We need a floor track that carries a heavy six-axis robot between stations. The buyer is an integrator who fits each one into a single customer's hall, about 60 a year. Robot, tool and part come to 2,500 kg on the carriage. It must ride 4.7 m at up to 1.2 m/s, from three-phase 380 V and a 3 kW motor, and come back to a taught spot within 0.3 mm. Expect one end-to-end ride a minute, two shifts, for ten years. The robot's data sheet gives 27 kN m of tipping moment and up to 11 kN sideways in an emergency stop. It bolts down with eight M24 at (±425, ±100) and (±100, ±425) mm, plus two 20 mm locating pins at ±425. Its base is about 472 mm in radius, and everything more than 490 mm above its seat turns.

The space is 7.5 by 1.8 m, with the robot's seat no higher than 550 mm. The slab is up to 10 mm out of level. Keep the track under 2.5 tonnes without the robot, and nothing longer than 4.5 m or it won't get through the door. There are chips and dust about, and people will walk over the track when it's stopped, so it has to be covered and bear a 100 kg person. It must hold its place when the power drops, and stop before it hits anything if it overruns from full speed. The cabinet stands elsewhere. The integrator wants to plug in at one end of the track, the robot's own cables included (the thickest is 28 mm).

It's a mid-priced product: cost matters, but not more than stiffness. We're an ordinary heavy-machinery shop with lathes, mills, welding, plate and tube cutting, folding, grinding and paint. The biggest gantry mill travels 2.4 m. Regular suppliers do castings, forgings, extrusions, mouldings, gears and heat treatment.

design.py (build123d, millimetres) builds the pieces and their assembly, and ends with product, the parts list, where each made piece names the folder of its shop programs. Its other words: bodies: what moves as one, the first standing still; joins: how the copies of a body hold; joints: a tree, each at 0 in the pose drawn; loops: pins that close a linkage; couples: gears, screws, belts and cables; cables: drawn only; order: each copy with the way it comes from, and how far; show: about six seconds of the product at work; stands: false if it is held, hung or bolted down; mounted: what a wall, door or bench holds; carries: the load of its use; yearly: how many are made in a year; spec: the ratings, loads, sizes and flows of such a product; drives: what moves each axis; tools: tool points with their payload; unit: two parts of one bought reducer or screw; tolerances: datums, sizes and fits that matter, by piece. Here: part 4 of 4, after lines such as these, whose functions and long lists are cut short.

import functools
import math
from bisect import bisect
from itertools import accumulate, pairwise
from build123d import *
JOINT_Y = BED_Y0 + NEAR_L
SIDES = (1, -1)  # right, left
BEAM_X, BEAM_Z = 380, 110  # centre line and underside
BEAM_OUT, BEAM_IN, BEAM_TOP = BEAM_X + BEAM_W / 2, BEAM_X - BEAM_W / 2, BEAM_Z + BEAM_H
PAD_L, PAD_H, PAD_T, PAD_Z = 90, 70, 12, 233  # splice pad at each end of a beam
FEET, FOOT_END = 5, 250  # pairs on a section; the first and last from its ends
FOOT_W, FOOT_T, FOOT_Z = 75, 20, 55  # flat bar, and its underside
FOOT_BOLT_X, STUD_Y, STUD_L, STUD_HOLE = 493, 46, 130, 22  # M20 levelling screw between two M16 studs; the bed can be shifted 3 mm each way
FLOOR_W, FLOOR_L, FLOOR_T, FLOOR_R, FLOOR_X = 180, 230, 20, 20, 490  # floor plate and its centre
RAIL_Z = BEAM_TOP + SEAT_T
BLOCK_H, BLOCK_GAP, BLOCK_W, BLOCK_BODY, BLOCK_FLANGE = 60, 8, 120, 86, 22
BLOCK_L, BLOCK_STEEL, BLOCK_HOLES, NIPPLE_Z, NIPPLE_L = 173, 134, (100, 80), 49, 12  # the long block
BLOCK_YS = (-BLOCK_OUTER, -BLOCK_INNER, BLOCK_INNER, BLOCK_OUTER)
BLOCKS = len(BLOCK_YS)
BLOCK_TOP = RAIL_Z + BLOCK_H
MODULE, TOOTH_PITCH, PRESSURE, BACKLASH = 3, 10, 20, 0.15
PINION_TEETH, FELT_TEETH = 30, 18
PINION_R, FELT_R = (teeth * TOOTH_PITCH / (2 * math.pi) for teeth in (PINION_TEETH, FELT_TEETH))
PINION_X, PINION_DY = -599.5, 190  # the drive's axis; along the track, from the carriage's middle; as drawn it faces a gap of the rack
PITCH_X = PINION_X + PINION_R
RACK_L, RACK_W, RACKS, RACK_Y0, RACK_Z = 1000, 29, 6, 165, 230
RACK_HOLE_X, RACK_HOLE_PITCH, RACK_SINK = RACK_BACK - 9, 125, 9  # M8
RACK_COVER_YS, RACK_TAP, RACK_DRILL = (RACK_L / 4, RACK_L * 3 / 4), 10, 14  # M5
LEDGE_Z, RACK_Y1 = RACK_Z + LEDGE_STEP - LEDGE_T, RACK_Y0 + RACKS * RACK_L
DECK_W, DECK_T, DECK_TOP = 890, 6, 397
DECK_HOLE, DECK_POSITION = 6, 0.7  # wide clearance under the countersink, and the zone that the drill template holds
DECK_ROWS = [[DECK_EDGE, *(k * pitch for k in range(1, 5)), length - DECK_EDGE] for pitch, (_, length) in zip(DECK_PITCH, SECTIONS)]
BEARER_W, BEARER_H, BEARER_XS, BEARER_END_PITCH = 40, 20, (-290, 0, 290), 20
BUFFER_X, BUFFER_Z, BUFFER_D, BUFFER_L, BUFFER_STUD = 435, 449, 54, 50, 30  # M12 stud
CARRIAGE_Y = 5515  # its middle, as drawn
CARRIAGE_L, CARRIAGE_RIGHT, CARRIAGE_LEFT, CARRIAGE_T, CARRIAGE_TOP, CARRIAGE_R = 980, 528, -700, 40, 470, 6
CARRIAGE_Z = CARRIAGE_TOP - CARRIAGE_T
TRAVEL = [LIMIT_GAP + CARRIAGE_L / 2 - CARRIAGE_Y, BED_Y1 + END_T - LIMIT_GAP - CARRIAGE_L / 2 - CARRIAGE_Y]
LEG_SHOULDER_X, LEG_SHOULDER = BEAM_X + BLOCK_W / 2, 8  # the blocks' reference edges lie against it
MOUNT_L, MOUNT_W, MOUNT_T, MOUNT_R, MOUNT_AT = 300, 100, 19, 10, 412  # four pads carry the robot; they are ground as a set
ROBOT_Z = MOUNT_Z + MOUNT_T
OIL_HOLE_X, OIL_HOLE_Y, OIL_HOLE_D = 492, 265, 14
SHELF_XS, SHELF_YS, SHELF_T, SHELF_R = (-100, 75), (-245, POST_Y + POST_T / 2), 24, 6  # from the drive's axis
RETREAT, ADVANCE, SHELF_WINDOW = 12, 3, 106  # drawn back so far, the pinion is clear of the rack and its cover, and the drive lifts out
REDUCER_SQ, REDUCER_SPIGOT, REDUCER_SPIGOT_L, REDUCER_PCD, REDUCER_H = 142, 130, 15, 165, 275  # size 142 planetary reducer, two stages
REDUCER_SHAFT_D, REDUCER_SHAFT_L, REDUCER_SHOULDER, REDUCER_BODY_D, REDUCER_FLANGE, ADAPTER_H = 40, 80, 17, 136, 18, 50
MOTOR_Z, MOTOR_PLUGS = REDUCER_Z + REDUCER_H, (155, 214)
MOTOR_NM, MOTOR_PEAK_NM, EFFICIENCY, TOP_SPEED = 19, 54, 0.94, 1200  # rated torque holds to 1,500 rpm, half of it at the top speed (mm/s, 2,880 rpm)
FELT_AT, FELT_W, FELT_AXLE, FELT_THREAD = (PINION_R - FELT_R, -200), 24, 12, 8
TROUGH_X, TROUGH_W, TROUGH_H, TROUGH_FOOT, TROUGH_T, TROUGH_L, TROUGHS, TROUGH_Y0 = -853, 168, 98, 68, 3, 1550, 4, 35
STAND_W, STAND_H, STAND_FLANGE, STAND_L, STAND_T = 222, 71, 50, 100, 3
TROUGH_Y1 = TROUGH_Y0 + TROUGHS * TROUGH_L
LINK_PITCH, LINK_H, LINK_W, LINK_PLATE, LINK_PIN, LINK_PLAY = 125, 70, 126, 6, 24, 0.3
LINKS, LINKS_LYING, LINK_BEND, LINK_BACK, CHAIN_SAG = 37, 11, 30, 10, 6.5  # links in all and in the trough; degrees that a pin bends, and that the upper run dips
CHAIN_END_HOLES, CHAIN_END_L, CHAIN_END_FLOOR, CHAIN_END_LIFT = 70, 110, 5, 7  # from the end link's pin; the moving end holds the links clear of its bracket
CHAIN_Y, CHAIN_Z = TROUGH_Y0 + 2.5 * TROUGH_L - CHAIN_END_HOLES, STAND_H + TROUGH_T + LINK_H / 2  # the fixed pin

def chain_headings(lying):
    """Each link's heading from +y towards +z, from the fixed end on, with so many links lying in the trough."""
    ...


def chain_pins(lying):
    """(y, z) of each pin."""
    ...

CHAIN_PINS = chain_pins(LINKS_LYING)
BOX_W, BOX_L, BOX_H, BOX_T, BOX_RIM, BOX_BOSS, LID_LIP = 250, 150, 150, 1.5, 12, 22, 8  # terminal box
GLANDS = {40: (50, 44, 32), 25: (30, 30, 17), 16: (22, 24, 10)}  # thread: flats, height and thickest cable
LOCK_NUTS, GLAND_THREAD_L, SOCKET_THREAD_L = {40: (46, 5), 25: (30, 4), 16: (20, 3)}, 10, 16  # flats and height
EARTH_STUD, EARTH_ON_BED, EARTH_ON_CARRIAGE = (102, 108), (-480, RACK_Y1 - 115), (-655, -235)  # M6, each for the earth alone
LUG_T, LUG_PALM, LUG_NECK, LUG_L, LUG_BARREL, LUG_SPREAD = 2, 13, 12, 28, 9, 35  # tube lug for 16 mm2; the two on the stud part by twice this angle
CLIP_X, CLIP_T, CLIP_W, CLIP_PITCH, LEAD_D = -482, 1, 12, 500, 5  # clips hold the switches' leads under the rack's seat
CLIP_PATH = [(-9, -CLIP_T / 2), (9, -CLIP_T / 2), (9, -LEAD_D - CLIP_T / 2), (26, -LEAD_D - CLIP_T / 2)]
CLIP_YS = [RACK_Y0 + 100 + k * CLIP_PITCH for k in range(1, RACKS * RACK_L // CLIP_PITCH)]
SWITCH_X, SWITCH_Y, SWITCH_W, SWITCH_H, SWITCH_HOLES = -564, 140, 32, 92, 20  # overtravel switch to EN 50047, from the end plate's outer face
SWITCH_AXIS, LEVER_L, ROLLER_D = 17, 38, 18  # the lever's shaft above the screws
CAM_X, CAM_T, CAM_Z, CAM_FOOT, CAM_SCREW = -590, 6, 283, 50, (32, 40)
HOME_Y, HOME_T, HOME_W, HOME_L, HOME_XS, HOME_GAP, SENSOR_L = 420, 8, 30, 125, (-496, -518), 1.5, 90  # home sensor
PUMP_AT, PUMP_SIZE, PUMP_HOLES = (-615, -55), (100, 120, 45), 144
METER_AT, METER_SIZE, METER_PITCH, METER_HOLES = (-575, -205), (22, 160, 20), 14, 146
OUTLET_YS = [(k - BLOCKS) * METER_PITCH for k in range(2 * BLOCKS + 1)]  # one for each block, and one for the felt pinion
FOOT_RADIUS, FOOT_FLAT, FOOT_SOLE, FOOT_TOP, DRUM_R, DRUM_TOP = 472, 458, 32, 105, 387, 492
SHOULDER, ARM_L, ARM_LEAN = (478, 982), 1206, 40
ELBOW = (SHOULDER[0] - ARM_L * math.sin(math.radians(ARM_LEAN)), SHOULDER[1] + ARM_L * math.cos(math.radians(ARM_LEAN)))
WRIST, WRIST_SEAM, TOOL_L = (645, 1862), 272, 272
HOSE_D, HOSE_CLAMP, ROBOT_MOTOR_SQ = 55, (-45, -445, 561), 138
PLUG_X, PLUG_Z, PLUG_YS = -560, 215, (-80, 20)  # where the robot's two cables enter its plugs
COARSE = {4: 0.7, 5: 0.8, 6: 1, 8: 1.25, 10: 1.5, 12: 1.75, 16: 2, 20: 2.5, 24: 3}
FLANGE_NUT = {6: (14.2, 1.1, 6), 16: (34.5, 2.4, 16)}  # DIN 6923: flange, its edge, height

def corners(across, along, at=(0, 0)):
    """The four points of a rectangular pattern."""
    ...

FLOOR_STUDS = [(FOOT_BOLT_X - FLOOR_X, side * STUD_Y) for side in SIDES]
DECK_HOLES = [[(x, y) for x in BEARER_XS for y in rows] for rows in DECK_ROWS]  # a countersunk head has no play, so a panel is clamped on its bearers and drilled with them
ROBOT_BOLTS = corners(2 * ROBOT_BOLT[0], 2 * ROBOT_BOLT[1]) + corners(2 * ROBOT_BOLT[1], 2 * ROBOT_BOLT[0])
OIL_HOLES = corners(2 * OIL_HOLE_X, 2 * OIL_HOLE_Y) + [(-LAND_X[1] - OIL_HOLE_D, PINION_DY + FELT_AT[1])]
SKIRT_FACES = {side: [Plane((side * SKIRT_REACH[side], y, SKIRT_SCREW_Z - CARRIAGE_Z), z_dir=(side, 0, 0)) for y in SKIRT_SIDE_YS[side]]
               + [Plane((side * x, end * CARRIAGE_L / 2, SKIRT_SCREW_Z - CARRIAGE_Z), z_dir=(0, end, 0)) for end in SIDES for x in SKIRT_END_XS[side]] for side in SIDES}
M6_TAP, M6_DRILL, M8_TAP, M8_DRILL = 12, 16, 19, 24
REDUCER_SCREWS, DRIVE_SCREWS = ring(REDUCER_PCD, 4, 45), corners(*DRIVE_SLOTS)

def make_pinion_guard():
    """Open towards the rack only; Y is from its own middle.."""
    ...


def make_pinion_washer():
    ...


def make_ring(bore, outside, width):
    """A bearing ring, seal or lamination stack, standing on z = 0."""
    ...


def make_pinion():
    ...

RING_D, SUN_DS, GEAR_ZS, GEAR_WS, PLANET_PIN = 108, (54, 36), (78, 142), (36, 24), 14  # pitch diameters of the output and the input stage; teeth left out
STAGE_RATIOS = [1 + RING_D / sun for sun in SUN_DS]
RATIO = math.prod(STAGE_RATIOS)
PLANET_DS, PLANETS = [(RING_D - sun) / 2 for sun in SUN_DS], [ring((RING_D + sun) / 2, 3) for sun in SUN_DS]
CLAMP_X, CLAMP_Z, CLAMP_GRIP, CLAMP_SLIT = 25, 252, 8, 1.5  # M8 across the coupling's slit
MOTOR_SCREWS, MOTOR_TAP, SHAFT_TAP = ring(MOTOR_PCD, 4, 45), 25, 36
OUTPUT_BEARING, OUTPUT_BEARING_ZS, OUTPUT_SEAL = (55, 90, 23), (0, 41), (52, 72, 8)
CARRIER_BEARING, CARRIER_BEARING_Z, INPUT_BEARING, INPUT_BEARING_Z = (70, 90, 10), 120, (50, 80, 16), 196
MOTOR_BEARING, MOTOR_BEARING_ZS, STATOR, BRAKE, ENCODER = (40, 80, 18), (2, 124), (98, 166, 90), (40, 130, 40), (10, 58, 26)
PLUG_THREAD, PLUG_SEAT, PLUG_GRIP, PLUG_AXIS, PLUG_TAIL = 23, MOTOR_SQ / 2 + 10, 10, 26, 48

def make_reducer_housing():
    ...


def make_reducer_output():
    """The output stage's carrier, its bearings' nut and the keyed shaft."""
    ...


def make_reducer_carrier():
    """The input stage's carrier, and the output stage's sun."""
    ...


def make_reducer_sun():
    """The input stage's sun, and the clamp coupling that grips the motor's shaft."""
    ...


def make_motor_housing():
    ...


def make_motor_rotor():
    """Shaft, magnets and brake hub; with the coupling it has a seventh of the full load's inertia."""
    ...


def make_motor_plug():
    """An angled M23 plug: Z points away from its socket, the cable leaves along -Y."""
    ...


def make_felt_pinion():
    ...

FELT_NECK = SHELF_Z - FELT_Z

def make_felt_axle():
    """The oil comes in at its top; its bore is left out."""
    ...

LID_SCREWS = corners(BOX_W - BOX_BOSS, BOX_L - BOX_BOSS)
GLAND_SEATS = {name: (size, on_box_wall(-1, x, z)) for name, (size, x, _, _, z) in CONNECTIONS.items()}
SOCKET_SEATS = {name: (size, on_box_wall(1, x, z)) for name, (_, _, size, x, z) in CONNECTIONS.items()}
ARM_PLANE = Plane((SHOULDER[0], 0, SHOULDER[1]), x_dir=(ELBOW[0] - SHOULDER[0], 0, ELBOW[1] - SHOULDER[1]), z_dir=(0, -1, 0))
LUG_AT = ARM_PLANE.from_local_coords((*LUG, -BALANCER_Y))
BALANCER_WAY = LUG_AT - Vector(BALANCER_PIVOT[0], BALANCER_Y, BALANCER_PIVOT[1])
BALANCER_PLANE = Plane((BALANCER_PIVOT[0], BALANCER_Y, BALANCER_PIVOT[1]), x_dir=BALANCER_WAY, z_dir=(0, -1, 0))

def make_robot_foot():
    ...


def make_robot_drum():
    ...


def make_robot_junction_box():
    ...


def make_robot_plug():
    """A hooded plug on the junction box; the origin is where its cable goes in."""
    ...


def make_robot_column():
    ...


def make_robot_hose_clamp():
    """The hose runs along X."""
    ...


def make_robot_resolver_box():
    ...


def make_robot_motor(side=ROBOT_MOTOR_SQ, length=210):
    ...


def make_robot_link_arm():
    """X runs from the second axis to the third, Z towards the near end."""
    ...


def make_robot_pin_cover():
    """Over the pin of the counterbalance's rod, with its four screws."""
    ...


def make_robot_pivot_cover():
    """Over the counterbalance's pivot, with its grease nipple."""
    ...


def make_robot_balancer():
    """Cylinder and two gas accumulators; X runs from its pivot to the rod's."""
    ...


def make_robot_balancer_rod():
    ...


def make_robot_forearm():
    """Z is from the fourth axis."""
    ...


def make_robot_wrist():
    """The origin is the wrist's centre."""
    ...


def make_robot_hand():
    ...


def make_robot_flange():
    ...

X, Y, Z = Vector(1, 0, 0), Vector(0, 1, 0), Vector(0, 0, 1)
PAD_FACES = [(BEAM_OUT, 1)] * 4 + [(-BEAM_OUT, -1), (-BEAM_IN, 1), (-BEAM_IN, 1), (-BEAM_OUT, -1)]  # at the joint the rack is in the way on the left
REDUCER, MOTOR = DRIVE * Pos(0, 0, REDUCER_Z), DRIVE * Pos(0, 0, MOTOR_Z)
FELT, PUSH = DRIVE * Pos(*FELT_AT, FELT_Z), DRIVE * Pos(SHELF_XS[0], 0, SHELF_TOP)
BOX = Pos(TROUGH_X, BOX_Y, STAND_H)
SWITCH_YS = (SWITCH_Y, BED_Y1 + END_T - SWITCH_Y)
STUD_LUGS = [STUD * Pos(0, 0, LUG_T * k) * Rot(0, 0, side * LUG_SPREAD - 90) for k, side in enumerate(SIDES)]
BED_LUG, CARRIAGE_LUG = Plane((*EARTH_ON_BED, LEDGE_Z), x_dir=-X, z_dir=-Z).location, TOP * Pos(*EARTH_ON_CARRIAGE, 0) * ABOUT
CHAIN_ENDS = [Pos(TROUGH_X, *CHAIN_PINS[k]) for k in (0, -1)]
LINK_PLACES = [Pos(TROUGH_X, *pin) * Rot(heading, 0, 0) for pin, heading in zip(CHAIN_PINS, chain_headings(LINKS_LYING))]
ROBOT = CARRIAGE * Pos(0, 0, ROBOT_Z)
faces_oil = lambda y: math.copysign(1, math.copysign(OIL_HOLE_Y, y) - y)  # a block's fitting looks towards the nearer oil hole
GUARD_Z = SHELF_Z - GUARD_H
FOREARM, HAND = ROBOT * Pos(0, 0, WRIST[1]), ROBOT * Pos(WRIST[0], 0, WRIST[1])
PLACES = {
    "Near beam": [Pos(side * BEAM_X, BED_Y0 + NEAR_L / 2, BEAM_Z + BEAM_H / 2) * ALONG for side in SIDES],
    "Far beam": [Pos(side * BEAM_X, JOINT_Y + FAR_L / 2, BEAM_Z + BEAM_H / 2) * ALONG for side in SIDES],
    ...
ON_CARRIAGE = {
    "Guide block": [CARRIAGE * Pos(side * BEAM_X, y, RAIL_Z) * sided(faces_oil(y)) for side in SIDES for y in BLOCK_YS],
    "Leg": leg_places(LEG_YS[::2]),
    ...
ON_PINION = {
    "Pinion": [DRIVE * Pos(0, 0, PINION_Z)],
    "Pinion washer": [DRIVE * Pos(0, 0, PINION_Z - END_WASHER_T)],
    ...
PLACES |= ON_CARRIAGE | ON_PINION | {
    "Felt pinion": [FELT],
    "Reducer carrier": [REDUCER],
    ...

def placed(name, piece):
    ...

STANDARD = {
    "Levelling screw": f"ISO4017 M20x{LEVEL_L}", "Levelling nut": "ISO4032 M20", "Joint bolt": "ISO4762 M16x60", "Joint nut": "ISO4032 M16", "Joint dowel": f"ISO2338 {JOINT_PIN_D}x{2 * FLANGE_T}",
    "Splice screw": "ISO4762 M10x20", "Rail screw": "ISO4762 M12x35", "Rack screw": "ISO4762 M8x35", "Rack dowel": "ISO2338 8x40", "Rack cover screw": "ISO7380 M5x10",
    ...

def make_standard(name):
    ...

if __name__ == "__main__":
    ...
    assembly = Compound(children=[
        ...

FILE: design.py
        *placed("Pinion guard", make_pinion_guard()),  # Pinion guard
        *placed("Guard screw", make_standard(STANDARD["Guard screw"])),  # Guard screw
        *placed("Felt axle", make_felt_axle()),  # Felt axle
        *placed("Reducer housing", make_reducer_housing()),  # Reducer housing
        *placed("Reducer output bearing", make_ring(*OUTPUT_BEARING)),  # Reducer output bearing
        *placed("Reducer seal", make_ring(*OUTPUT_SEAL)),  # Reducer seal
        *placed("Reducer carrier bearing", make_ring(*CARRIER_BEARING)),  # Reducer carrier bearing
        *placed("Reducer input bearing", make_ring(*INPUT_BEARING)),  # Reducer input bearing
        *placed("Reducer screw", make_standard(STANDARD["Reducer screw"])),  # Reducer screw
        *placed("Motor housing", make_motor_housing()),  # Motor housing
        *placed("Motor stator", make_ring(*STATOR)),  # Motor stator
        *placed("Motor bearing", make_ring(*MOTOR_BEARING)),  # Motor bearing
        *placed("Motor brake", make_ring(*BRAKE)),  # Motor brake
        *placed("Motor encoder", make_ring(*ENCODER)),  # Motor encoder
        *placed("Motor screw", make_standard(STANDARD["Motor screw"])),  # Motor screw
        *placed("Motor plug", make_motor_plug()),  # Motor plug
        *placed("Feedback plug", make_motor_plug()),  # Feedback plug
        *placed("Robot foot", make_robot_foot()),  # Robot foot
        *placed("Robot drum", make_robot_drum()),  # Robot drum
        *placed("Robot junction box", make_robot_junction_box()),  # Robot junction box
        *placed("Robot plug", make_robot_plug()),  # Robot plug
        *placed("Robot bolt", make_standard(STANDARD["Robot bolt"])),  # Robot bolt
        *placed("Robot washer", make_standard(STANDARD["Robot washer"])),  # Robot washer
        *placed("Pinion", make_pinion()),  # Pinion
        *placed("Pinion washer", make_pinion_washer()),  # Pinion washer
        *placed("Pinion screw", make_standard(STANDARD["Pinion screw"])),  # Pinion screw
        *placed("Reducer output", make_reducer_output()),  # Reducer output
        *placed("Reducer planet", make_ring(PLANET_PIN, PLANET_DS[0] - 0.4, GEAR_WS[0])),  # Reducer planet
        *placed("Reducer carrier", make_reducer_carrier()),  # Reducer carrier
        *placed("Reducer input planet", make_ring(PLANET_PIN, PLANET_DS[1] - 0.4, GEAR_WS[1])),  # Reducer input planet
        *placed("Felt pinion", make_felt_pinion()),  # Felt pinion
        *placed("Reducer sun", make_reducer_sun()),  # Reducer sun
        *placed("Motor rotor", make_motor_rotor()),  # Motor rotor
        *placed("Clamp screw", make_standard(STANDARD["Clamp screw"])),  # Clamp screw
        *placed("Robot column", make_robot_column()),  # Robot column
        *placed("Robot resolver box", make_robot_resolver_box()),  # Robot resolver box
        *placed("Robot link arm", make_robot_link_arm()),  # Robot link arm
        *placed("Robot hose clamp", make_robot_hose_clamp()),  # Robot hose clamp
        *placed("Robot pin cover", make_robot_pin_cover()),  # Robot pin cover
        *placed("Robot pivot cover", make_robot_pivot_cover()),  # Robot pivot cover
        *placed("Robot balancer", make_robot_balancer()),  # Robot balancer
        *placed("Robot balancer rod", make_robot_balancer_rod()),  # Robot balancer rod
        *placed("Robot forearm", make_robot_forearm()),  # Robot forearm
        *placed("Robot motor", make_robot_motor()),  # Robot motor
        *placed("Robot wrist", make_robot_wrist()),  # Robot wrist
        *placed("Robot hand", make_robot_hand()),  # Robot hand
        *placed("Robot flange", make_robot_flange()),  # Robot flange
    ])


# ================================================================ product
def copies(*names):
    return [f"{name}-{k + 1}" for name in names for k in range(len(PLACES[name]))]


def place_of(copy):
    name, count = copy.rsplit("-", 1)
    return PLACES[name][int(count) - 1]


def point(place, *local):
    return list((place * Pos(*local)).position)


def thread(male, size, start, end, pitch=None):
    return {"male": male, "d": size, "pitch": pitch or COARSE[size], "from": list(start), "to": list(end)}


def bought(name, material, finish, grams, **more):
    return {"bought": name, "material": material, "finish": finish, "grams": grams, **more}


S235, S355, SHEET, GREY, BLACK, ORANGE = "mild steel S235", "structural steel S355", "steel DC01", "#c4c3bd paint", "blackened steel", "#f4501e paint"
MADE = {
    **dict.fromkeys(["Near beam", "Far beam", "Foot", "End plate", "Carriage plate", "Leg", "Middle leg"], (S355, GREY)),
    **dict.fromkeys(["Cross member", "Cross tie", "Section flange", "Ear rib", "Foot web", "Foot gusset", "Robot pad", "Chain bracket", "Drive post", "Drive shelf", "Switch bracket", "Trough stand"], (S235, GREY)),
    **dict.fromkeys(["Deck support", "Right skirt", "Left skirt", "Trough wall", "Pinion guard"], (SHEET, GREY)),
    **dict.fromkeys(["Near rail seat", "Far rail seat"], (S235, "steel")),
    "Splice pad": (S235, "#7d7448 steel"),  # left bare under rust-preventing oil
    **dict.fromkeys(["End rack seat", "Near rack seat", "Far rack seat"], (S235, GREY)),
    **dict.fromkeys(["Floor plate", "Splice plate", "Drive plate", "Push block"], (S235, BLACK)),
    **dict.fromkeys(["Trip cam", "Sensor strip"], (S235, "zinc steel")),
    **dict.fromkeys(["Near deck bearer", "Far deck bearer", "Trough bar"], ("aluminium 6063-T6", "aluminium")),
    **dict.fromkeys(["Near deck panel", "Far deck panel", "Trough lid"], ("aluminium 5052-H32", "#d6d7d9 aluminium")),
    "Rack cover": (SHEET, "#dedcd6 paint"), "Pinion washer": ("steel C45", BLACK),
}
RAILS = "roller profile rail 45, holes at 105, and long flanged carriage, 116 kN dynamic, 231 kN static"
GEARBOX = "two-stage planetary reducer size 142, ratio 12, 3 arcmin, 450 N m rated, 800 N m peak, 18 kN radial on taper roller bearings"
SERVO = "AC servo motor 3 kW 380 V, 19 N m at 1500 rpm, 54 N m peak, 3000 rpm at most, with 24 V 50 N m holding brake and safety-rated multi-turn encoder"
ENCLOSURE = "steel terminal box 250 x 150 x 150 with sealed lid, IP66"
OILER = "felt oiling pinion on its axle, module 3, 18 teeth, left-hand helix"
CHAIN = "energy chain 50 x 100, pitch 125, bend radius 240"
LIMIT = "roller-lever limit switch EN 50047, 24 V 3 A, normally closed"
ARM = "heavy six-axis industrial arm with a holding brake in each axis"
load = lambda finish, kg: bought(ARM, "cast iron", finish, kg * 1000, prop=True)
socket = lambda size, name, grams: bought(name, "brass", "nickel", grams, threads=[thread(True, size, (0, 0, 0), (0, 0, -SOCKET_THREAD_L), 1.5)])
angled_plug = lambda insert: bought(f"keyed angled plug M23, {insert}", "zinc", "nickel", 130, threads=[thread(False, PLUG_THREAD, (0, 0, 0), (0, 0, PLUG_GRIP), 1)])
gland = lambda size, grams: bought(f"cable gland M{size} x 1.5 with strain relief, IP68", "PA6", "black plastic", grams, threads=[thread(True, size, (0, 0, 0), (0, 0, -GLAND_THREAD_L), 1.5)])
lock_nut = lambda size, grams: bought(f"lock nut M{size} x 1.5", "brass", "nickel", grams, threads=[thread(False, size, (0, 0, 0), (0, 0, LOCK_NUTS[size][1]), 1.5)])
flange_nut = lambda size, finish, grams: bought(f"serrated flange nut M{size}, class 8, DIN 6923", "steel", finish, grams, threads=[thread(False, size, (0, 0, 0), (0, 0, FLANGE_NUT[size][2]))])
BOUGHT = {
    "Hold-down nut": flange_nut(16, BLACK, 52),
    "Earth nut": flange_nut(6, "zinc steel", 3.3),
    "Leg dowel": bought("dowel pin ISO 8735 10 x 50, with pull-out thread and air flat", "steel", "ground steel", 28),
    "Robot pin": bought("dowel pin ISO 8735 20 x 65, with pull-out thread and air flat", "steel", "ground steel", 150),
    "Robot diamond pin": bought("diamond locating pin 20 m6 x 65, with pull-out thread and air flat", "steel", "ground steel", 135),
    "Earth lug": bought("crimped tube lug 16 mm2, M6", "copper", "tin", 9),
    "Lead clip": bought("one-hole clip for two 5 mm leads", "steel", "zinc steel", 4),
    "Floor anchor": bought("resin anchor M16 with washer and nut", "steel", "#a8904a steel", 140),
    "Stand anchor": bought("wedge anchor M8 with washer and nut", "steel", "zinc steel", 14),
    "Hold-down stud": {"bought": f"ROD M16x{STUD_L}", "finish": BLACK},
    "Long rail": bought(RAILS, "bearing steel", "ground steel", 39000),
    "Short rail": bought(RAILS, "bearing steel", "ground steel", 26000),
    "Guide block": bought(RAILS, "bearing steel", "ground steel", 4100, threads=[thread(False, 12, (x, y, BLOCK_H), (x, y, BLOCK_H - BLOCK_FLANGE)) for x, y in corners(*BLOCK_HOLES)]),
    "Buffer": bought("polyurethane buffer 54 x 50, M12 stud", "TPU", "#c8202c plastic", 160, threads=[thread(True, 12, (0, 0, 0), (0, 0, -BUFFER_STUD))]),
    "Limit switch": bought(LIMIT, "zinc", "black paint", 170),
    "Limit lever": bought(LIMIT, "steel", "#303030 paint", 35),
    "Home sensor": bought("inductive sensor M12 x 90, 24 V, 4 mm", "brass", "nickel", 40, threads=[thread(True, 12, (0, 0, 0), (0, 0, -SENSOR_L), 1)]),
    "Sensor nut": bought("lock nut M12 x 1", "brass", "nickel", 4, threads=[thread(False, 12, (0, 0, 0), (0, 0, 4), 1)]),
    "Terminal box": bought(ENCLOSURE, "steel", GREY, 2100, threads=[thread(False, 6, (x, y, BOX_H), (x, y, BOX_H - M6_TAP)) for x, y in LID_SCREWS]),
    "Box lid": bought(ENCLOSURE, "steel", GREY, 530),
    "Large socket": bought("keyed rectangular bulkhead socket size 24B, 18 poles 690 V 40 A, 24 poles 250 V 10 A and earth", "aluminium", "#9a9a9a paint", 380),
    # each M23 circuit has an insert of its own, so that no lead fits another one's socket
    "Medium socket": socket(25, "keyed bulkhead socket M23, 8 power poles, 630 V 28 A", 60), "Medium socket nut": lock_nut(25, 10),
    "Data socket": socket(25, "keyed bulkhead socket M23, 17 signal poles, 125 V 3.6 A", 60),
    "Feedback socket": socket(25, "keyed bulkhead socket M23, 12 signal poles, 160 V 7 A", 60),
    # a switch's lead on the pump's socket could hide a dead overtravel stop, so pump and home sensor have codings of their own
    "Small socket": socket(16, "bulkhead socket M12, A-coded, 250 V 4 A", 25), "Small socket nut": lock_nut(16, 4),
    "Pump socket": socket(16, "bulkhead socket M12, T-coded, 63 V 12 A", 25),
    "Home socket": socket(16, "bulkhead socket M12, B-coded, 60 V 4 A", 25),
    "Large gland": gland(40, 55), "Large gland nut": lock_nut(40, 24), "Medium gland": gland(25, 18), "Medium gland nut": lock_nut(25, 10),
    "Small gland": gland(16, 9), "Small gland nut": lock_nut(16, 4),
    "Chain link": bought(CHAIN, "PA6-GF30", "black plastic", 330),
    "Chain fixed end": bought(CHAIN, "PA6-GF30", "black plastic", 220),
    "Chain moving end": bought(CHAIN, "PA6-GF30", "black plastic", 220),
    "Oil pump": bought("timed oil pump 24 V 15 W, 0.3 l", "PA6", "#e4e0d4 plastic", 1100),
    "Oil distributor": bought("metering distributor, nine outlets", "brass", "brass", 560),
    "Rack": bought("helical rack 29 x 29 x 1000, module 3, right hand, hardened and ground", "steel C45", BLACK, 5700, threads=[thread(False, 5, (RACK_HOLE_X, y, RACK_W), (RACK_HOLE_X, y, RACK_W - RACK_TAP)) for y in RACK_COVER_YS]),
    "Pinion": bought("helical pinion, module 3, 30 teeth, left hand, keyed bore 40, hardened and ground", "case-hardening steel 16MnCr5", "ground steel", 1650),
    "Felt axle": bought(OILER, "steel", "zinc steel", 60, threads=[thread(True, FELT_THREAD, (0, 0, FELT_NECK), (0, 0, FELT_NECK + SHELF_T))]),
    "Felt pinion": bought(OILER, "felt", "#b9ad8c felt", 25),
    "Reducer housing": bought(GEARBOX, "steel", "aluminium", 16500, threads=[thread(False, 10, (x, y, 0), (x, y, REDUCER_FLANGE)) for x, y in REDUCER_SCREWS]
                              + [thread(False, 12, (x, y, REDUCER_H), (x, y, REDUCER_H - MOTOR_TAP)) for x, y in MOTOR_SCREWS]),
    "Reducer output": bought(GEARBOX, "steel", "steel", 2900, threads=[thread(False, 16, (0, 0, -REDUCER_SHAFT_L), (0, 0, SHAFT_TAP - REDUCER_SHAFT_L))]),
    "Reducer planet": bought(GEARBOX, "steel", "steel", 115),
    "Reducer carrier": bought(GEARBOX, "steel", "steel", 1750),
    "Reducer input planet": bought(GEARBOX, "steel", "steel", 160),
    "Reducer sun": bought(GEARBOX, "steel", "steel", 1600, threads=[thread(False, 8, (CLAMP_X, CLAMP_SLIT / 2, CLAMP_Z), (CLAMP_X, 20, CLAMP_Z))]),
    "Reducer output bearing": bought(GEARBOX, "bearing steel", "ground steel", 560),
    "Reducer carrier bearing": bought(GEARBOX, "bearing steel", "ground steel", 140),
    "Reducer input bearing": bought(GEARBOX, "bearing steel", "ground steel", 260),
    "Reducer seal": bought(GEARBOX, "rubber NBR", "black rubber", 25),
    "Motor housing": bought(SERVO, "aluminium", "black paint", 6000, threads=[thread(True, PLUG_THREAD, (-PLUG_SEAT, 0, z), (-PLUG_SEAT - PLUG_GRIP, 0, z), 1) for z in MOTOR_PLUGS]),
    "Motor stator": bought(SERVO, "copper", "copper", 7500),
    "Motor rotor": bought(SERVO, "steel", "steel", 6400),
    "Motor bearing": bought(SERVO, "bearing steel", "ground steel", 370),
    "Motor brake": bought(SERVO, "steel", "zinc steel", 3000),
    "Motor encoder": bought(SERVO, "aluminium", "green plastic", 120),
    "Motor plug": angled_plug("8 power poles, 630 V 28 A"), "Feedback plug": angled_plug("12 signal poles, 160 V 7 A"),
    "Robot foot": load(ORANGE, 190), "Robot drum": load("black paint", 300), "Robot junction box": load(ORANGE, 8), "Robot plug": load("#9a9a9a paint", 1),
    "Robot column": load(ORANGE, 640), "Robot resolver box": load("black paint", 5), "Robot link arm": load(ORANGE, 300), "Robot balancer": load("black paint", 55),
    "Robot balancer rod": load("black paint", 12), "Robot forearm": load(ORANGE, 260), "Robot motor": load("#1c1c1e paint", 22), "Robot wrist": load(ORANGE, 70),
    "Robot hand": load(ORANGE, 55), "Robot flange": load("black paint", 12), "Robot pin cover": load("#303030 paint", 0.5),
    "Robot pivot cover": load("#303030 paint", 0.8), "Robot hose clamp": load("black paint", 0.2),
}
PIECES = {name: {"folder": name.lower().replace(" ", "_"), "material": material, "finish": finish} for name, (material, finish) in MADE.items()}
PIECES["Foot"]["threads"] = [thread(False, 20, (FOOT_BOLT_X - BEAM_OUT, 0, FOOT_T), (FOOT_BOLT_X - BEAM_OUT, 0, 0))]
PIECES["Floor plate"]["threads"] = [thread(False, 16, (x, y, FLOOR_T), (x, y, 0)) for x, y in FLOOR_STUDS]
PIECES["Sensor strip"]["threads"] = [thread(False, 12, (0, 0, HOME_T), (0, 0, 0), 1)]
PIECES |= {name: {"bought": size, "finish": {"ISO2338": "steel", "CLINCH": "zinc steel"}.get(size.split()[0], BLACK)} for name, size in STANDARD.items()} | BOUGHT
for name in ("Bearer screw", "Deck screw", "Bearer end screw", "Trough bar screw", "Trough lid screw", "Earth screw", "Earth stud"):  # plated, as they touch aluminium or carry the earth
    PIECES[name]["finish"] = "zinc steel"

# MIG fillet welds; each weldment is stress-relieved before it is machined. The beads aren't drawn
BEAMS = copies("Near beam", "Far beam")
FOOT_BEAMS = [BEAMS[k // (2 * FEET) * 2 + k % 2] for k in range(4 * FEET)]  # each foot's web and gussets are welded to the side of the beam that it carries
SEATS = copies("Near rail seat", "Far rail seat")
LEDGES = [["End rack seat-1", "Near rack seat-1"], ["End rack seat-2", "Far rack seat-1"]]
WELDS = [(f"{piece}-{k + 1}", BEAMS[k // per * 2 + side]) for piece, per in (("Cross member", FEET), ("Cross tie", 2), ("Section flange", 2)) for k in range(2 * per) for side in (0, 1)]
WELDS += [(f"Cross tie-{k}", f"Section flange-{k}") for k in range(1, 5)]
WELDS += [(f"Ear rib-{k + 1}", other) for k in range(8) for other in (f"Section flange-{k // 2 + 1}", BEAMS[k // 4 * 2 + (k + k // 2) % 2])]
WELDS += [(f"Splice pad-{k + 1}", BEAMS[k % 4 // 2 * 2 + k // 4]) for k in range(8)]
WELDS += [(seat, BEAMS[k // 2]) for k, seat in enumerate(SEATS)] + [(seat, BEAMS[2 * k + 1]) for k in range(2) for seat in LEDGES[k]]
WELDS += [(f"Foot-{k + 1}", f"Cross member-{k // 2 + 1}") for k in range(4 * FEET)]
WELDS += [(f"Foot web-{k + 1}", other) for k in range(4 * FEET) for other in (f"Foot-{k + 1}", f"Cross member-{k // 2 + 1}", FOOT_BEAMS[k])]
WELDS += [(f"Foot gusset-{k + 1}", other) for k in range(8 * FEET) for other in (f"Foot-{k // 2 + 1}", f"Cross member-{k // 4 + 1}", FOOT_BEAMS[k // 2])]
JOINS = [[a, b, "weld"] for a, b in WELDS]
# dowels are m6 in H7, a light drive fit; those of the legs and the robot stand upright in blind holes
JOINS += [[pin, f"Rack-{k // 2 + 1}", "press"] for k, pin in enumerate(copies("Rack dowel"))]
JOINS += [[pin, holder, "press"] for pin, holder in zip(copies("Leg dowel"), copies("Leg", "Middle leg"))]
JOINS += [[pin, "Section flange-2", "press"] for pin in copies("Joint dowel")] + [[pin, "Carriage plate-1", "press"] for pin in copies("Robot pin", "Robot diamond pin")]
for nuts, sheets in (("Bearer nut", copies("Deck support")), ("Trough nut", copies("Trough stand")), ("Fixed end nut", ["Trough wall-6", "Trough wall-5"]), ("Moving end nut", copies("Chain bracket"))):
    JOINS += [[nut, sheets[k * len(sheets) // len(PLACES[nuts])], "press"] for k, nut in enumerate(copies(nuts))]
# the pinion is shrunk on warm, over its key
JOINS += [["Pinion-1", "Reducer output-1", "press"], ["Reducer sun-1", "Motor rotor-1", "clamp"]]


def put(names, way=None, travel=60, **more):
    """A step of the order; a piece's name stands for all its copies."""
    names = [names] if isinstance(names, str) else names
    step = {"put": [c for name in names for c in (copies(name) if name in PLACES else [name])], **more}
    return step | {"from": list(way), "travel": travel} if way else step


def in_turn(every, ways, travel=60):
    """The copies come in turn from these directions."""
    return [put(every[k::len(ways)], way, travel) for k, way in enumerate(ways)]


def from_ends(name, way=1, travel=80):
    """Half of the copies come from the near end, half from the far one."""
    every = copies(name)
    return [put(every[:len(every) // 2], -Y * way, travel), put(every[len(every) // 2:], Y * way, travel)]


def sideways(every, way, travel):
    """These come in from their own side of the bed, then go home against way."""
    side_of = lambda copy: math.copysign(1, place_of(copy).position.X)
    return [put([copy for copy in every if side_of(copy) == side], path=[list(way * travel), list(X * side * 220)]) for side in SIDES]


def outwards(name, lift):
    """Each pair comes in from its side of the robot's foot, on the left at a slant past the drive, and goes down."""
    ways = [X * math.copysign(1, x) if abs(x) > abs(y) else Y * math.copysign(1, y) for x, y in ROBOT_BOLTS]
    return [put([copy for copy, w in zip(copies(name), ways) if w == way], path=[[0, 0, lift], list(way * 55), list(way * 55 - Y * 80 * (way == -X))]) for way in (X, -X, Y, -Y)]


def half_of(name, k):
    """The copies on section k."""
    return copies(name)[k * len(PLACES[name]) // 2:(k + 1) * len(PLACES[name]) // 2]


def section_steps(k):
    half = lambda name: half_of(name, k)
    seats, ribs, gussets = SEATS[4 * k:4 * k + 4], half("Ear rib"), half("Foot gusset")
    pads = [(pad, way) for n, (pad, (_, way)) in enumerate(zip(copies("Splice pad"), PAD_FACES)) if n % 4 // 2 == k]
    return [put(half("Cross member") + half("Cross tie")), put(BEAMS[2 * k:2 * k + 2], Z), *in_turn(half("Section flange"), (-Y, Y)),
            put(ribs[::3], X), put(ribs[1:3], -X), *in_turn(half("Foot"), (X, -X), 100), *in_turn(half("Foot web"), (X, -X), 100),
            put(gussets[0::4] + gussets[1::4], X, 100), put(gussets[2::4] + gussets[3::4], -X, 100),
            *[put([pad], X * way, 30) for pad, way in pads], put(seats[::2], Z), put(seats[1::2], Z), *[put([seat], -X) for seat in LEDGES[k]]]


def deck_frame_steps(k):
    return [put(half_of("Deck support", k)), put(half_of("Bearer nut", k), -Z, 300), put(("Near deck bearer", "Far deck bearer")[k], Z), put(half_of("Bearer screw", k), Z)]


SKIRT_SCREWS = list(zip(copies("Skirt screw"), [face.z_dir for side in SIDES for face in SKIRT_FACES[side]]))
REDUCER_PIECES, MOTOR_PIECES = ([name for name in BOUGHT if BOUGHT[name]["bought"] == unit] for unit in (GEARBOX, SERVO))
DRIVE_STEPS = [
    put("Drive plate"), put(REDUCER_PIECES, Z, 100), put("Reducer screw", -Z), put("Pinion", -Z, 80), put("Pinion washer", -Z), put("Pinion screw", -Z),
    put(MOTOR_PIECES, Z, 100), put("Motor screw", Z, 260), put("Clamp screw", -Y, 120), put(["Motor plug", "Feedback plug"], -X, 30),
]
CARRIAGE_STEPS = [
    put("Carriage plate"), put(["Robot pin", "Robot diamond pin"], Z), put("Robot pad", Z), put("Robot pad screw", Z),
    put("Drive post", -Z), put("Drive shelf", -Z), put("Post screw", Z, 200), put("Push block", -X), put("Push block screw", -X),
    put(["Felt axle", "Felt pinion"], -Z), put("Pinion guard", -Z, 80), put("Guard screw", -Z, 80), put("Trip cam", -Z), put("Cam screw", -Z, 180),
]
inside_box = lambda names, way: put(names, path=[list(way * 32), [0, 0, BOX_H]])
BOX_STEPS = [
    put("Terminal box"), put(["Large socket", "Medium socket", "Data socket", "Feedback socket", "Small socket", "Pump socket", "Home socket"], Y, 30), put("Large socket screw", Y, 40), inside_box(["Large socket nut", "Medium socket nut", "Small socket nut"], -Y),
    put(["Large gland", "Medium gland", "Small gland"], -Y, 30), inside_box(["Large gland nut", "Medium gland nut", "Small gland nut"], Y),
    put(["Earth lug-1"], -Y, 50), put(["Earth lug-2"], -Y, 50), put("Earth stud", -Y, 50), inside_box("Earth nut", Y),
]
# the walls' clinch nuts are pressed in at the bench before this
TROUGH_STEPS = [
    put("Trough stand"), put("Trough nut", -Z, 80), put("Trough wall", Z), put("Fixed end nut", -Z, 80), {"group": "terminal box", "steps": BOX_STEPS}, put("@terminal box", Z),
    put("Trough screw", Z, 170), put("Box lid", Z), put("Lid screw", Z), put("Chain fixed end", Z), put("Fixed end screw", Z),
    put("Trough bar", Z), *in_turn(copies("Trough bar screw"), (X, -X)),
]
ROBOT_PIECES = [name for name in BOUGHT if BOUGHT[name]["bought"] == ARM]
ORDER = [
    put("Floor plate"), put("Floor anchor", Z, 80), put("Hold-down stud", Z),
    {"group": "near section", "steps": section_steps(0)}, put("@near section", Z, 150), {"group": "far section", "steps": section_steps(1)}, put("@far section", Z, 350),
    *[step for k, side in enumerate(SIDES) for step in (
        {"group": f"levelling screws {k + 1}", "steps": [put(copies("Levelling screw")[k::2]), put(copies("Levelling nut")[k::2], -Z, 80)]},
        put(f"@levelling screws {k + 1}", path=[[0, 0, 60], [side * 220, 0, 0]]))],
    put("Joint dowel", path=[[0, -45, 0], [0, 0, 250]]), *sideways(copies("Hold-down nut"), Z, 66), *sideways(copies("Joint bolt"), -Y, 62), *sideways(copies("Joint nut"), Y, 22), put("Splice plate", X, 30), put("Splice screw", X, 30),
    put(["Lead clip", "Earth lug-3"], -X, 120), *sideways(copies("Clip screw") + ["Earth screw-1"], -Z, 25)[1:],
    put("Long rail", Z), put("Short rail", Z), put("Rail screw", Z), *in_turn(copies("Rack"), (Z, Z)), put("Rack screw", Z), put("Rack dowel", Z), put("Rack cover", Z), put("Rack cover screw", Z),
    # each leg is drawn against its blocks' reference edges; the legs then find their own gauge under the plate, and are dowelled last
    *[put(copies("Guide block")[k::BLOCKS], Y, 1400) for k in range(BLOCKS)], put(["Leg", "Middle leg"], Z), put("Block screw", Z),
    *[step for k in range(2) for step in ({"group": f"deck frame {k + 1}", "steps": deck_frame_steps(k)}, put(f"@deck frame {k + 1}", Z, 300))],
    put("Support screw", Z, 300), put(["Near deck panel", "Far deck panel"], Z), put("Deck screw", Z),
    {"group": "carriage top", "steps": CARRIAGE_STEPS}, put("@carriage top", path=[[-10, 0, 0], [0, 0, 280]]), put("Leg screw", Z, 80), put("Leg dowel", Z),
    {"group": "drive", "steps": DRIVE_STEPS}, put("@drive", path=[[-RETREAT, 0, 0], [0, 0, 320]]), put("Drive plate washer", Z, 560), put("Drive plate screw", Z, 560),
    {"group": "push screws", "steps": [put("Push screw"), put("Push nut", X)]}, put("@push screws", -X),
    *from_ends("End plate"), *from_ends("End washer"), *from_ends("End bolt"), *from_ends("Ear washer"), *from_ends("Ear bolt"), *sideways(copies("Ear nut")[:4], Y, 24), *sideways(copies("Ear nut")[4:], -Y, 24), *from_ends("Bearer end screw"),
    *from_ends("Buffer", -1, 40), *from_ends("Buffer nut"),
    *[step for k, way in ((1, -Y), (2, Y)) for step in (
        {"group": f"switch {k}", "steps": [put(f"Switch bracket-{k}"), put([f"Limit switch-{k}", f"Limit lever-{k}"], way), put(copies("Switch screw")[2 * k - 2:2 * k], way)]},
        put(f"@switch {k}", -X, 200))],
    put("Switch bracket screw", -X, 200),
    put("Sensor strip", -X), put("Sensor strip screw", -Z, 30), put("Home sensor", Z, 40), put("Sensor nut", Z, 90),
    put(["Earth lug-4"], Z), put(["Earth screw-2"], Z),
    put("Right skirt", X, 80), put("Left skirt", -X, 250), *[put([screw for screw, w in SKIRT_SCREWS if w == way], way, 20) for way in (X, -X, Y, -Y)],
    {"group": "chain bracket", "steps": [put("Chain bracket"), put("Moving end nut", -Z)]}, put("@chain bracket", Z),
    put(["Oil pump", "Oil distributor"], Z), put(["Pump screw", "Distributor screw", "Chain bracket screw"], Z),
    put("Chain moving end", Z), put("Moving end screw", Z),
    {"group": "trough", "steps": TROUGH_STEPS}, put("@trough", -X, 400), put("Stand anchor", Z, 80), *[put(link, in_place="opened") for link in copies("Chain link")],
    # once the cables lie in the trough; in from the left, under the chain
    put("Trough lid", path=[[0, 0, 60], [-260, 0, 0]]), put("Trough lid screw", path=[[0, 0, 60], [-260, 0, 0]]),
    put(ROBOT_PIECES, Z, 100), *outwards("Robot washer", 10), *outwards("Robot bolt", 92),
]

# ---------------------------------------------------------------- joints
def hinge(name, on, moves, at, axis, limits=None, **more):
    return {"name": name, "type": "hinge", "on": on, "moves": moves, "at": at, "axis": list(axis), **({"range": limits} if limits else {}), **more}


def chain_bends(lying):
    """How far each pin is bent; the last is the one at the moving end."""
    headings = [180, *chain_headings(lying), 0]
    return [a - b for a, b in zip(headings, headings[1:])]


BENDS = chain_bends(LINKS_LYING)


def chain_pose(lying):
    """The carriage and the chain's pins with so many links in the trough; three pins in the bend find their own angle."""
    free = (lying, lying + 2, lying + 4)
    pins = {f"pin {k}": round(bend - BENDS[k], 3) for k, bend in enumerate(chain_bends(lying)[:-1]) if k not in free}
    return {"travel": round(chain_pins(lying)[-1][0] - CHAIN_PINS[-1][0], 2), **pins}


BODIES = {
    "bed": [], "carriage": copies(*ON_CARRIAGE) + ["Earth lug-4", "Earth screw-2"], "pinion": copies(*ON_PINION), "rotor": copies("Motor rotor", "Reducer sun", "Clamp screw"), "felt": copies("Felt pinion"),
    "carrier": copies("Reducer carrier", "Reducer input planet"),
    "near lever": ["Limit lever-1"], "far lever": ["Limit lever-2"], **{f"link {k}": [f"Chain link-{k}"] for k in range(1, LINKS + 1)},
    "column": copies("Robot column", "Robot resolver box", "Robot hose clamp") + ["Robot motor-1"], "link arm": ["Robot link arm-1", "Robot pin cover-1"], "forearm": copies("Robot forearm") + copies("Robot motor")[1:],
    "wrist": copies("Robot wrist"), "hand": copies("Robot hand"), "flange": copies("Robot flange"), "balancer": copies("Robot balancer", "Robot pivot cover"), "balancer rod": copies("Robot balancer rod"),
}
ROBOT_AXES = [
    ("drum", "column", point(ROBOT, 0, 0, DRUM_TOP - 20), Z, [-185, 185]),
    ("column", "link arm", point(ROBOT, SHOULDER[0], -170, SHOULDER[1]), Y, [0, 150]),
    ("link arm", "forearm", point(ROBOT, ELBOW[0], -195, ELBOW[1]), Y, [-230, 14]),
    ("forearm", "wrist", point(FOREARM, WRIST_SEAM - 20, 0, 0), X, [-350, 350]),
    ("wrist", "hand", point(HAND, 0, 0, 0), Y, [-210, 30]),
    ("hand", "flange", point(HAND, 0, 0, 65 - TOOL_L), Z, [-350, 350]),
]
JOINTS = [
    {"name": "travel", "type": "slide", "on": "bed", "moves": "carriage", "at": [0, CARRIAGE_Y, BLOCK_TOP], "axis": list(Y), "range": TRAVEL},
    hinge("pinion", "carriage", "pinion", point(REDUCER, 0, 0, OUTPUT_BEARING[2] / 2), Z),
    hinge("carrier", "carriage", "carrier", point(REDUCER, 0, 0, CARRIER_BEARING_Z + CARRIER_BEARING[2] / 2), Z),
    hinge("rotor", "carriage", "rotor", point(MOTOR, 0, 0, 10), Z),
    hinge("felt", "carriage", "felt", point(FELT, 0, 0, FELT_W / 2), Z),
    *[hinge(end, "bed", end, [SWITCH_X - SWITCH_W / 2 + 6, y, PAD_Z + SWITCH_AXIS], X, [-70, 70], after=chain_pose(LINKS_LYING + 1), holds_by=[f"Limit switch-{k}", f"Limit lever-{k}"])
      for k, (end, y) in enumerate(zip(("near lever", "far lever"), SWITCH_YS), 1)],
    hinge("pin 0", "bed", "link 1", [TROUGH_X, *CHAIN_PINS[0]], -X, slack=True),
    *[hinge(f"pin {k}", f"link {k}", f"link {k + 1}", [TROUGH_X, *CHAIN_PINS[k]], -X, [-LINK_BACK - BENDS[k], LINK_BEND + LINK_BACK - BENDS[k]], limp=True) for k in range(1, LINKS)],
    *[hinge(f"robot A{k}", on if k > 1 else "carriage", moves, at, axis, limits, holds_by=[f"Robot {on}-1", f"Robot {moves}-1"]) for k, (on, moves, at, axis, limits) in enumerate(ROBOT_AXES, 1)],
    hinge("balancer", "column", "balancer", point(ROBOT * BALANCER_PLANE.location, 0, 0, 0), Y),
    {"name": "balancer rod", "type": "slide", "on": "balancer", "moves": "balancer rod", "at": point(ROBOT * BALANCER_PLANE.location, 430, 0, 0), "axis": list(BALANCER_WAY.normalized()), "range": [-60, 320]},
]
PAYLOAD_KG = 2500  # on the carriage, the robot included
MM_A_DEGREE = PINION_TEETH * TOOTH_PITCH / 360
# 4.5 kN rated, 12.8 kN peak and 12.6 kN on the brake; the loaded arm, swinging or stopping at full reach, pushes the carriage with 7 to 11 kN
NEWTONS_A_NM = RATIO * EFFICIENCY / PINION_R * 1000


def arm_pose(swing, reach, spin):
    """The flange stays level."""
    return {"robot A1": swing, "robot A2": 85 * reach, "robot A3": -35 * reach, "robot A5": -50 * reach, "robot A6": spin}


RIDE, RAMP, CRUISE = 18, {1: 0.55, 2: 0.23, 11: 0.22, 12: 0.23, 13: 0.26, 14: 0.28, 15: 0.32, 16: 0.38, 17: 0.5, 18: 1.2}, 0.21  # it slows at 0.35 m/s2, below the speed watch
SHOW = [{"move": chain_pose(LINKS_LYING) | arm_pose(0, 1, 0), "seconds": 1.1}, {"move": chain_pose(LINKS_LYING) | arm_pose(0, 0.3, 0), "seconds": 0.8}]
SHOW += [{"move": chain_pose(LINKS_LYING + k) | arm_pose(-45 * k / RIDE, 0.3, 90 * k / RIDE) | {"robot A4": 40 * math.sin(math.pi * k / RIDE)}, "seconds": RAMP.get(k, CRUISE), "steady": True} for k in range(1, RIDE + 1)]
SHOW += [{"move": chain_pose(LINKS_LYING + RIDE) | arm_pose(-45, 1, 90), "seconds": 0.9}]


# ---------------------------------------------------------------- cables, tubes and hoses
# The cabinet stands apart and is left out; its leads plug into the terminal box. Supply rails, all from the cabinet:
# - 3 x 380 V 50 Hz through an isolator, a 16 A breaker and a filter to the servo amplifier, which feeds the motor: 12 A rated, 34 A peak, on 4 x 2.5 mm2 in the "motor power" cable
# - 24 V 1.1 A from the amplifier's brake output to the holding brake, on a screened pair in the same cable
# - 5 V 0.2 A from the amplifier to the encoder, and its data back, in the "motor feedback" cable
# - 24 V 0.7 A from a timed PLC output to the oil pump, in the "pump" cable
# - 24 V 20 mA through each normally closed overtravel switch to the safety relay ("near limit", "far limit"), and to the home sensor and its PLC input ("home")
# - "robot power" (18 motor cores, earth and six brake pairs) and "robot data" only pass through, from the robot's controller to its junction box
# - every 24 V output has its own 2 A fuse. The cabinet's earth comes in with the motor's cable and goes on the box's stud, and 16 mm2 leads go from there to the bed and the carriage, on bare metal
# The amplifier's safety functions watch the speed towards each end: 1.2 m/s up to 2 m before the buffers, falling to 0.35 m/s at the overtravel switch.
# This watch, stop buttons, gate switches and the overtravel switches open the safety relay's two channels: the amplifier brakes, takes the torque off, and the brake closes.
# A key switch in the cabinet bridges an overtravel switch, to jog the carriage back off it.
def via(body, at, way):
    return [body, [round(v, 2) for v in at], [round(v, 4) for v in Vector(way).normalized()]]


def cable(diameter, finish, *points):
    return {"d": diameter, "finish": finish, "through": list(points)}


def riding(at, way, body="carriage"):
    """A point from the carriage's middle."""
    return via(body, Vector(at) + Y * CARRIAGE_Y, way)


def from_socket(name):
    """From the back of its socket, across the box and out through its gland."""
    (size, gland), (_, socket) = GLAND_SEATS[name], SOCKET_SEATS[name]
    return [via("bed", point(BOX * seat.location, 0, 0, z), -Y) for seat, z in ((socket, -SOCKET_THREAD_L), (gland, -GLAND_THREAD_L), (gland, GLANDS[size][1]))]


def at_lug(lug, way, body="bed"):
    """A lead leaves its lug's barrel (way 1) or enters it (-1)."""
    return via(body, point(lug, LUG_L, 0, LUG_BARREL / 2), lug.x_axis.direction * way)


def through_chain(start, diameter, x, z, *beyond):
    """From the box along the trough and through every link, in its lane; the tie wraps that hold it at both end links are left out."""
    lying = STAND_H + TROUGH_T + diameter / 2 + (0 if z <= 0 else 15)
    trough = [via("bed", (TROUGH_X + x + math.copysign(14, x), y, lying + 4), -Y) for y in (TROUGH_Y1 - 450, CHAIN_Y + 450)]
    links = [via(f"link {k}", point(place, x, LINK_PITCH / 2, -z), place.y_axis.direction) for k, place in enumerate(LINK_PLACES, 1)]
    return cable(diameter, "black rubber", *start, *trough, via("bed", point(CHAIN_ENDS[0], x, CHAIN_END_HOLES, z), -Y), *links,
                 via("carriage", point(CHAIN_ENDS[1], x, CHAIN_END_HOLES, -z), Y), *beyond)


def to_motor(z, lane):
    x, end = PINION_X - PLUG_SEAT - PLUG_AXIS, PINION_DY - PLUG_TAIL
    return riding((TROUGH_X + lane + 30, -130, z - 130), (0.4, 1, 0.9)), riding((x, end, z), Y)


def to_robot(y, *between):
    return *between, riding((PLUG_X, y, ROBOT_Z + PLUG_Z), Z)


UNDER_GUARD = GUARD_Z - 20  # leads cross the drive's way at this height


def along_beam(name, lane, *start):
    """Clipped under the rack's seat, then across to the box."""
    x, z = CLIP_X + CLIP_PATH[-1][0] - 3 - 6 * lane, LEDGE_Z - LEAD_D / 2
    run = [via("bed", (x, y, z), Y) for y in (CLIP_YS[0] - 20, JOINT_Y, CLIP_YS[-1] + 20)] if name != "far limit" else []
    across = [via("bed", (at, TROUGH_Y1 - 340 + 14 * lane, UNDER_GUARD), -X) for at in ((PITCH_X, PINION_X - 90) if run else (PINION_X - 90,))]
    return cable(LEAD_D, "#3a3a3c rubber", *start, *run, *across, *[via(body, at, Y) for body, at, _ in from_socket(name)[::-1]])


def from_switch(y, way):
    gland = PAD_Z + SWITCH_AXIS + 12 - SWITCH_H - 14
    return via("bed", (SWITCH_X, y, gland), -Z), via("bed", (SWITCH_X - 10, y + 60 * way, gland - 40), Y * way)


def oil_tube(outlet, *points):
    return cable(4, "#b8742c plastic", riding((METER_AT[0] + METER_SIZE[0] / 2 + 16, METER_AT[1] + OUTLET_YS[outlet], CARRIAGE_TOP + METER_SIZE[2] / 2), X), *points)


def to_block(side, block):
    """Down through the plate, in between two legs and into the block's fitting."""
    faces = faces_oil(block)
    hole, fitting = math.copysign(OIL_HOLE_Y, block) - 2.5 * faces, block + faces * (BLOCK_L / 2 + NIPPLE_L)
    return (riding((side * OIL_HOLE_X, hole, CARRIAGE_TOP - 6), -Z), riding((side * OIL_HOLE_X, hole, BLOCK_TOP - LEG_SHOULDER), -Z),
            riding((side * (OIL_HOLE_X - 25), hole, RAIL_Z + NIPPLE_Z - 17), X * -side), riding((side * (BEAM_X + 28), hole, RAIL_Z + NIPPLE_Z), X * -side),
            riding((side * BEAM_X, fitting, RAIL_Z + NIPPLE_Z), Y * -faces))


TUBE_Z, TUBE_X = CARRIAGE_TOP + 9, MOUNT_AT + MOUNT_W / 2 + 8
crossing = lambda outlet, x: riding((x, METER_AT[1] + OUTLET_YS[outlet], TUBE_Z), X)
beside_pad = lambda side, lane: [riding((side * (TUBE_X + 6 * lane), y, TUBE_Z), Y) for y in (-130, OIL_HOLE_Y - 70)]
on_robot = lambda body, at, way: riding(Vector(at) + Z * ROBOT_Z, way, body)
on_arm = lambda at, way: on_robot("link arm", ARM_PLANE.from_local_coords(at), ARM_PLANE.from_local_coords(way) - ARM_PLANE.origin)
CABLES = [
    through_chain(from_socket("robot power"), 28, 36, 0, *to_robot(PLUG_YS[0], riding((-690, -140, 600), (1, 0.55, 0)))),
    through_chain(from_socket("motor power"), 14, 12, -10, *to_motor(MOTOR_Z + MOTOR_PLUGS[0], 12)),
    through_chain([at_lug(STUD_LUGS[1], 1), via("bed", (TROUGH_X + 35, TROUGH_Y1 - 30, STAND_H + 72), (-0.3, -1, 0))], 8, 12, 12, riding((TROUGH_X + 70, -245, 535), (1, 0.2, -0.9)), at_lug(CARRIAGE_LUG, -1, "carriage")),
    cable(8, "black rubber", at_lug(STUD_LUGS[0], 1), via("bed", (TROUGH_X + 160, TROUGH_Y1 - 10, UNDER_GUARD - 50), (0.2, -1, 0.2)),
          via("bed", (PITCH_X - 40, EARTH_ON_BED[1], UNDER_GUARD), (1, -0.1, 0.3)), at_lug(BED_LUG, -1)),
    through_chain(from_socket("robot data"), 12, -10, 0, *to_robot(PLUG_YS[1], riding((-700, -30, 605), (1, 0.6, 0)))),
    through_chain(from_socket("motor feedback"), 9, -25, 0, *to_motor(MOTOR_Z + MOTOR_PLUGS[1], -25)),
    through_chain(from_socket("pump"), 6, -38, 0, riding((-810, -130, 530), (0.7, 1, -0.4)), riding((PUMP_AT[0] - PUMP_SIZE[0] / 2, PUMP_AT[1], CARRIAGE_TOP + 22), X)),
    along_beam("near limit", 0, *from_switch(SWITCH_YS[0], 1), via("bed", (-520, HOME_Y - 60, 185), (0.4, 1, 0.15))),
    along_beam("home", 1, via("bed", (CAM_X, HOME_Y, CAM_Z - HOME_GAP - SENSOR_L), -Z), via("bed", (CAM_X + 25, HOME_Y + 55, 160), (0.5, 1, 0))),
    along_beam("far limit", 2, *from_switch(SWITCH_YS[1], -1)),
    cable(6, "#b8742c plastic", riding((PUMP_AT[0] - 25, PUMP_AT[1] - PUMP_SIZE[1] / 2, CARRIAGE_TOP + 14), -Y),
          riding((METER_AT[0] - METER_SIZE[0] / 2 - 16, METER_AT[1], CARRIAGE_TOP + METER_SIZE[2] / 2), X)),
    oil_tube(0, *to_block(-1, BLOCK_YS[0])),
    oil_tube(1, *to_block(-1, BLOCK_YS[1])),
    oil_tube(2, crossing(2, 430), *to_block(1, BLOCK_YS[0])),
    oil_tube(3, crossing(3, 440), *to_block(1, BLOCK_YS[1])),
    oil_tube(4, crossing(4, 440), *beside_pad(1, 1), *to_block(1, BLOCK_YS[2])),
    oil_tube(5, crossing(5, 435), *beside_pad(1, 0), *to_block(1, BLOCK_YS[3])),
    oil_tube(6, *beside_pad(-1, 0), *to_block(-1, BLOCK_YS[3])),
    oil_tube(7, *beside_pad(-1, 1), *to_block(-1, BLOCK_YS[2])),
    oil_tube(8, riding((-525, -120, TUBE_Z), Y), riding((*OIL_HOLES[-1], CARRIAGE_TOP - 6), -Z), riding((*OIL_HOLES[-1], CARRIAGE_Z - 10), -Z),
             via("carriage", point(FELT, 0, 0, FELT_NECK + SHELF_T + 10), -Z)),
    # the robot's own hoses
    cable(HOSE_D, "black rubber", on_robot("column", (-395, -105, 600), -Y), on_robot("column", (-330, -390, 562), (1, -0.9, 0)), *[on_robot("column", Vector(HOSE_CLAMP) + X * x, X) for x in (-105, 105)],
          on_robot("column", (330, -440, 640), (1, 0, 0.65)), on_arm((-140, -5, 432), (1, -0.3, -0.1)), on_arm((0, 0, 290), -Z)),
    cable(HOSE_D, "black rubber", on_arm((ARM_L - 105, 10, 295), (0.25, -0.1, 1)), on_arm((ARM_L + 40, -130, 480), (0.4, -1, 0)),
          on_robot("forearm", (ELBOW[0] + 190, -220, ELBOW[1] + 185), (0.2, 1, 0)), on_robot("forearm", (ELBOW[0] + 230, -20, WRIST[1] + 200), -Z)),
    # the elbow motor's lead hangs in a loop from the back of the link arm, with the slack for that one axis
    cable(28, "black rubber", on_robot("forearm", (ELBOW[0], 200, ELBOW[1] - ROBOT_MOTOR_SQ / 2), -Z), on_robot("forearm", (ELBOW[0] + 15, 186, WRIST[1] - 200), (0.12, -0.2, -1)),
          on_robot("link arm", (-130, 90, 1220), (0.5, -0.15, -1)), on_robot("link arm", (105, 60, 1045), (1, -0.15, 0.1)), on_robot("link arm", (215, -20, 1205), (-0.3, -0.55, 1)), on_arm((480, 70, 186), Z)),
]

# ---------------------------------------------------------------- tolerances: one bushed template drills a deck panel and its bearers
from_template = lambda points, z: {"features": [{"at": [x, y, z], "position": DECK_POSITION} for x, y in points]}
TOLERANCES = {f"{end} deck panel": from_template(holes, DECK_T / 4) for end, holes in zip(("Near", "Far"), DECK_HOLES)}
TOLERANCES |= {f"{end} deck bearer": from_template([(0, y) for y in rows], BEARER_H / 2) for end, rows in zip(("Near", "Far"), DECK_ROWS)}

product = {
    "name": "Floor-mounted seventh-axis robot track",
    "yearly": 60,
    "pieces": PIECES,
    "bodies": BODIES,
    "joins": JOINS,
    "joints": JOINTS,
    "loops": [{"between": [f"link {LINKS}", "carriage"], "at": [TROUGH_X, *CHAIN_PINS[-1]], "axis": list(X)},
              {"between": ["balancer rod", "link arm"], "at": point(ROBOT, *LUG_AT), "axis": list(Y)}],
    # both pinions roll along all six racks, and stand on the last; the felt one runs free, so it follows the travel
    "couples": [{"follows": "pinion", "drive": "travel", "ratio": -1 / MM_A_DEGREE, "between": ["Pinion-1", "Rack-6"]},
                {"follows": "felt", "drive": "travel", "ratio": -PINION_TEETH / FELT_TEETH / MM_A_DEGREE, "between": ["Felt pinion-1", "Rack-6"]},
                {"follows": "carrier", "drive": "pinion", "ratio": STAGE_RATIOS[0], "between": ["Reducer carrier-1", "Reducer output-1"], "unit": True},
                {"follows": "rotor", "drive": "carrier", "ratio": STAGE_RATIOS[1], "between": ["Reducer sun-1", "Reducer carrier-1"], "unit": True}],
    "drives": [{"joint": "travel", "by": ["Motor stator-1", "Motor rotor-1"], "rated": int(MOTOR_NM * NEWTONS_A_NM), "peak": int(MOTOR_PEAK_NM * NEWTONS_A_NM), "speed": TOP_SPEED, "brake": True}],
    "tools": [{"on": "Carriage plate-1", "at": point(ROBOT, 0, 0, 0), "payload_kg": PAYLOAD_KG}],
    "cables": CABLES,
    "order": ORDER,
    "tolerances": TOLERANCES,
    "show": SHOW,
    "stands": False,
    "mounted": copies("Floor plate", "Floor anchor", "Trough stand", "Stand anchor"),
    "carries": [{"on": copies("Robot pad"), "newtons": PAYLOAD_KG * 9.81}],
    "spec": {"grams": 2156000, "volts": 380, "watts": 3000},
}
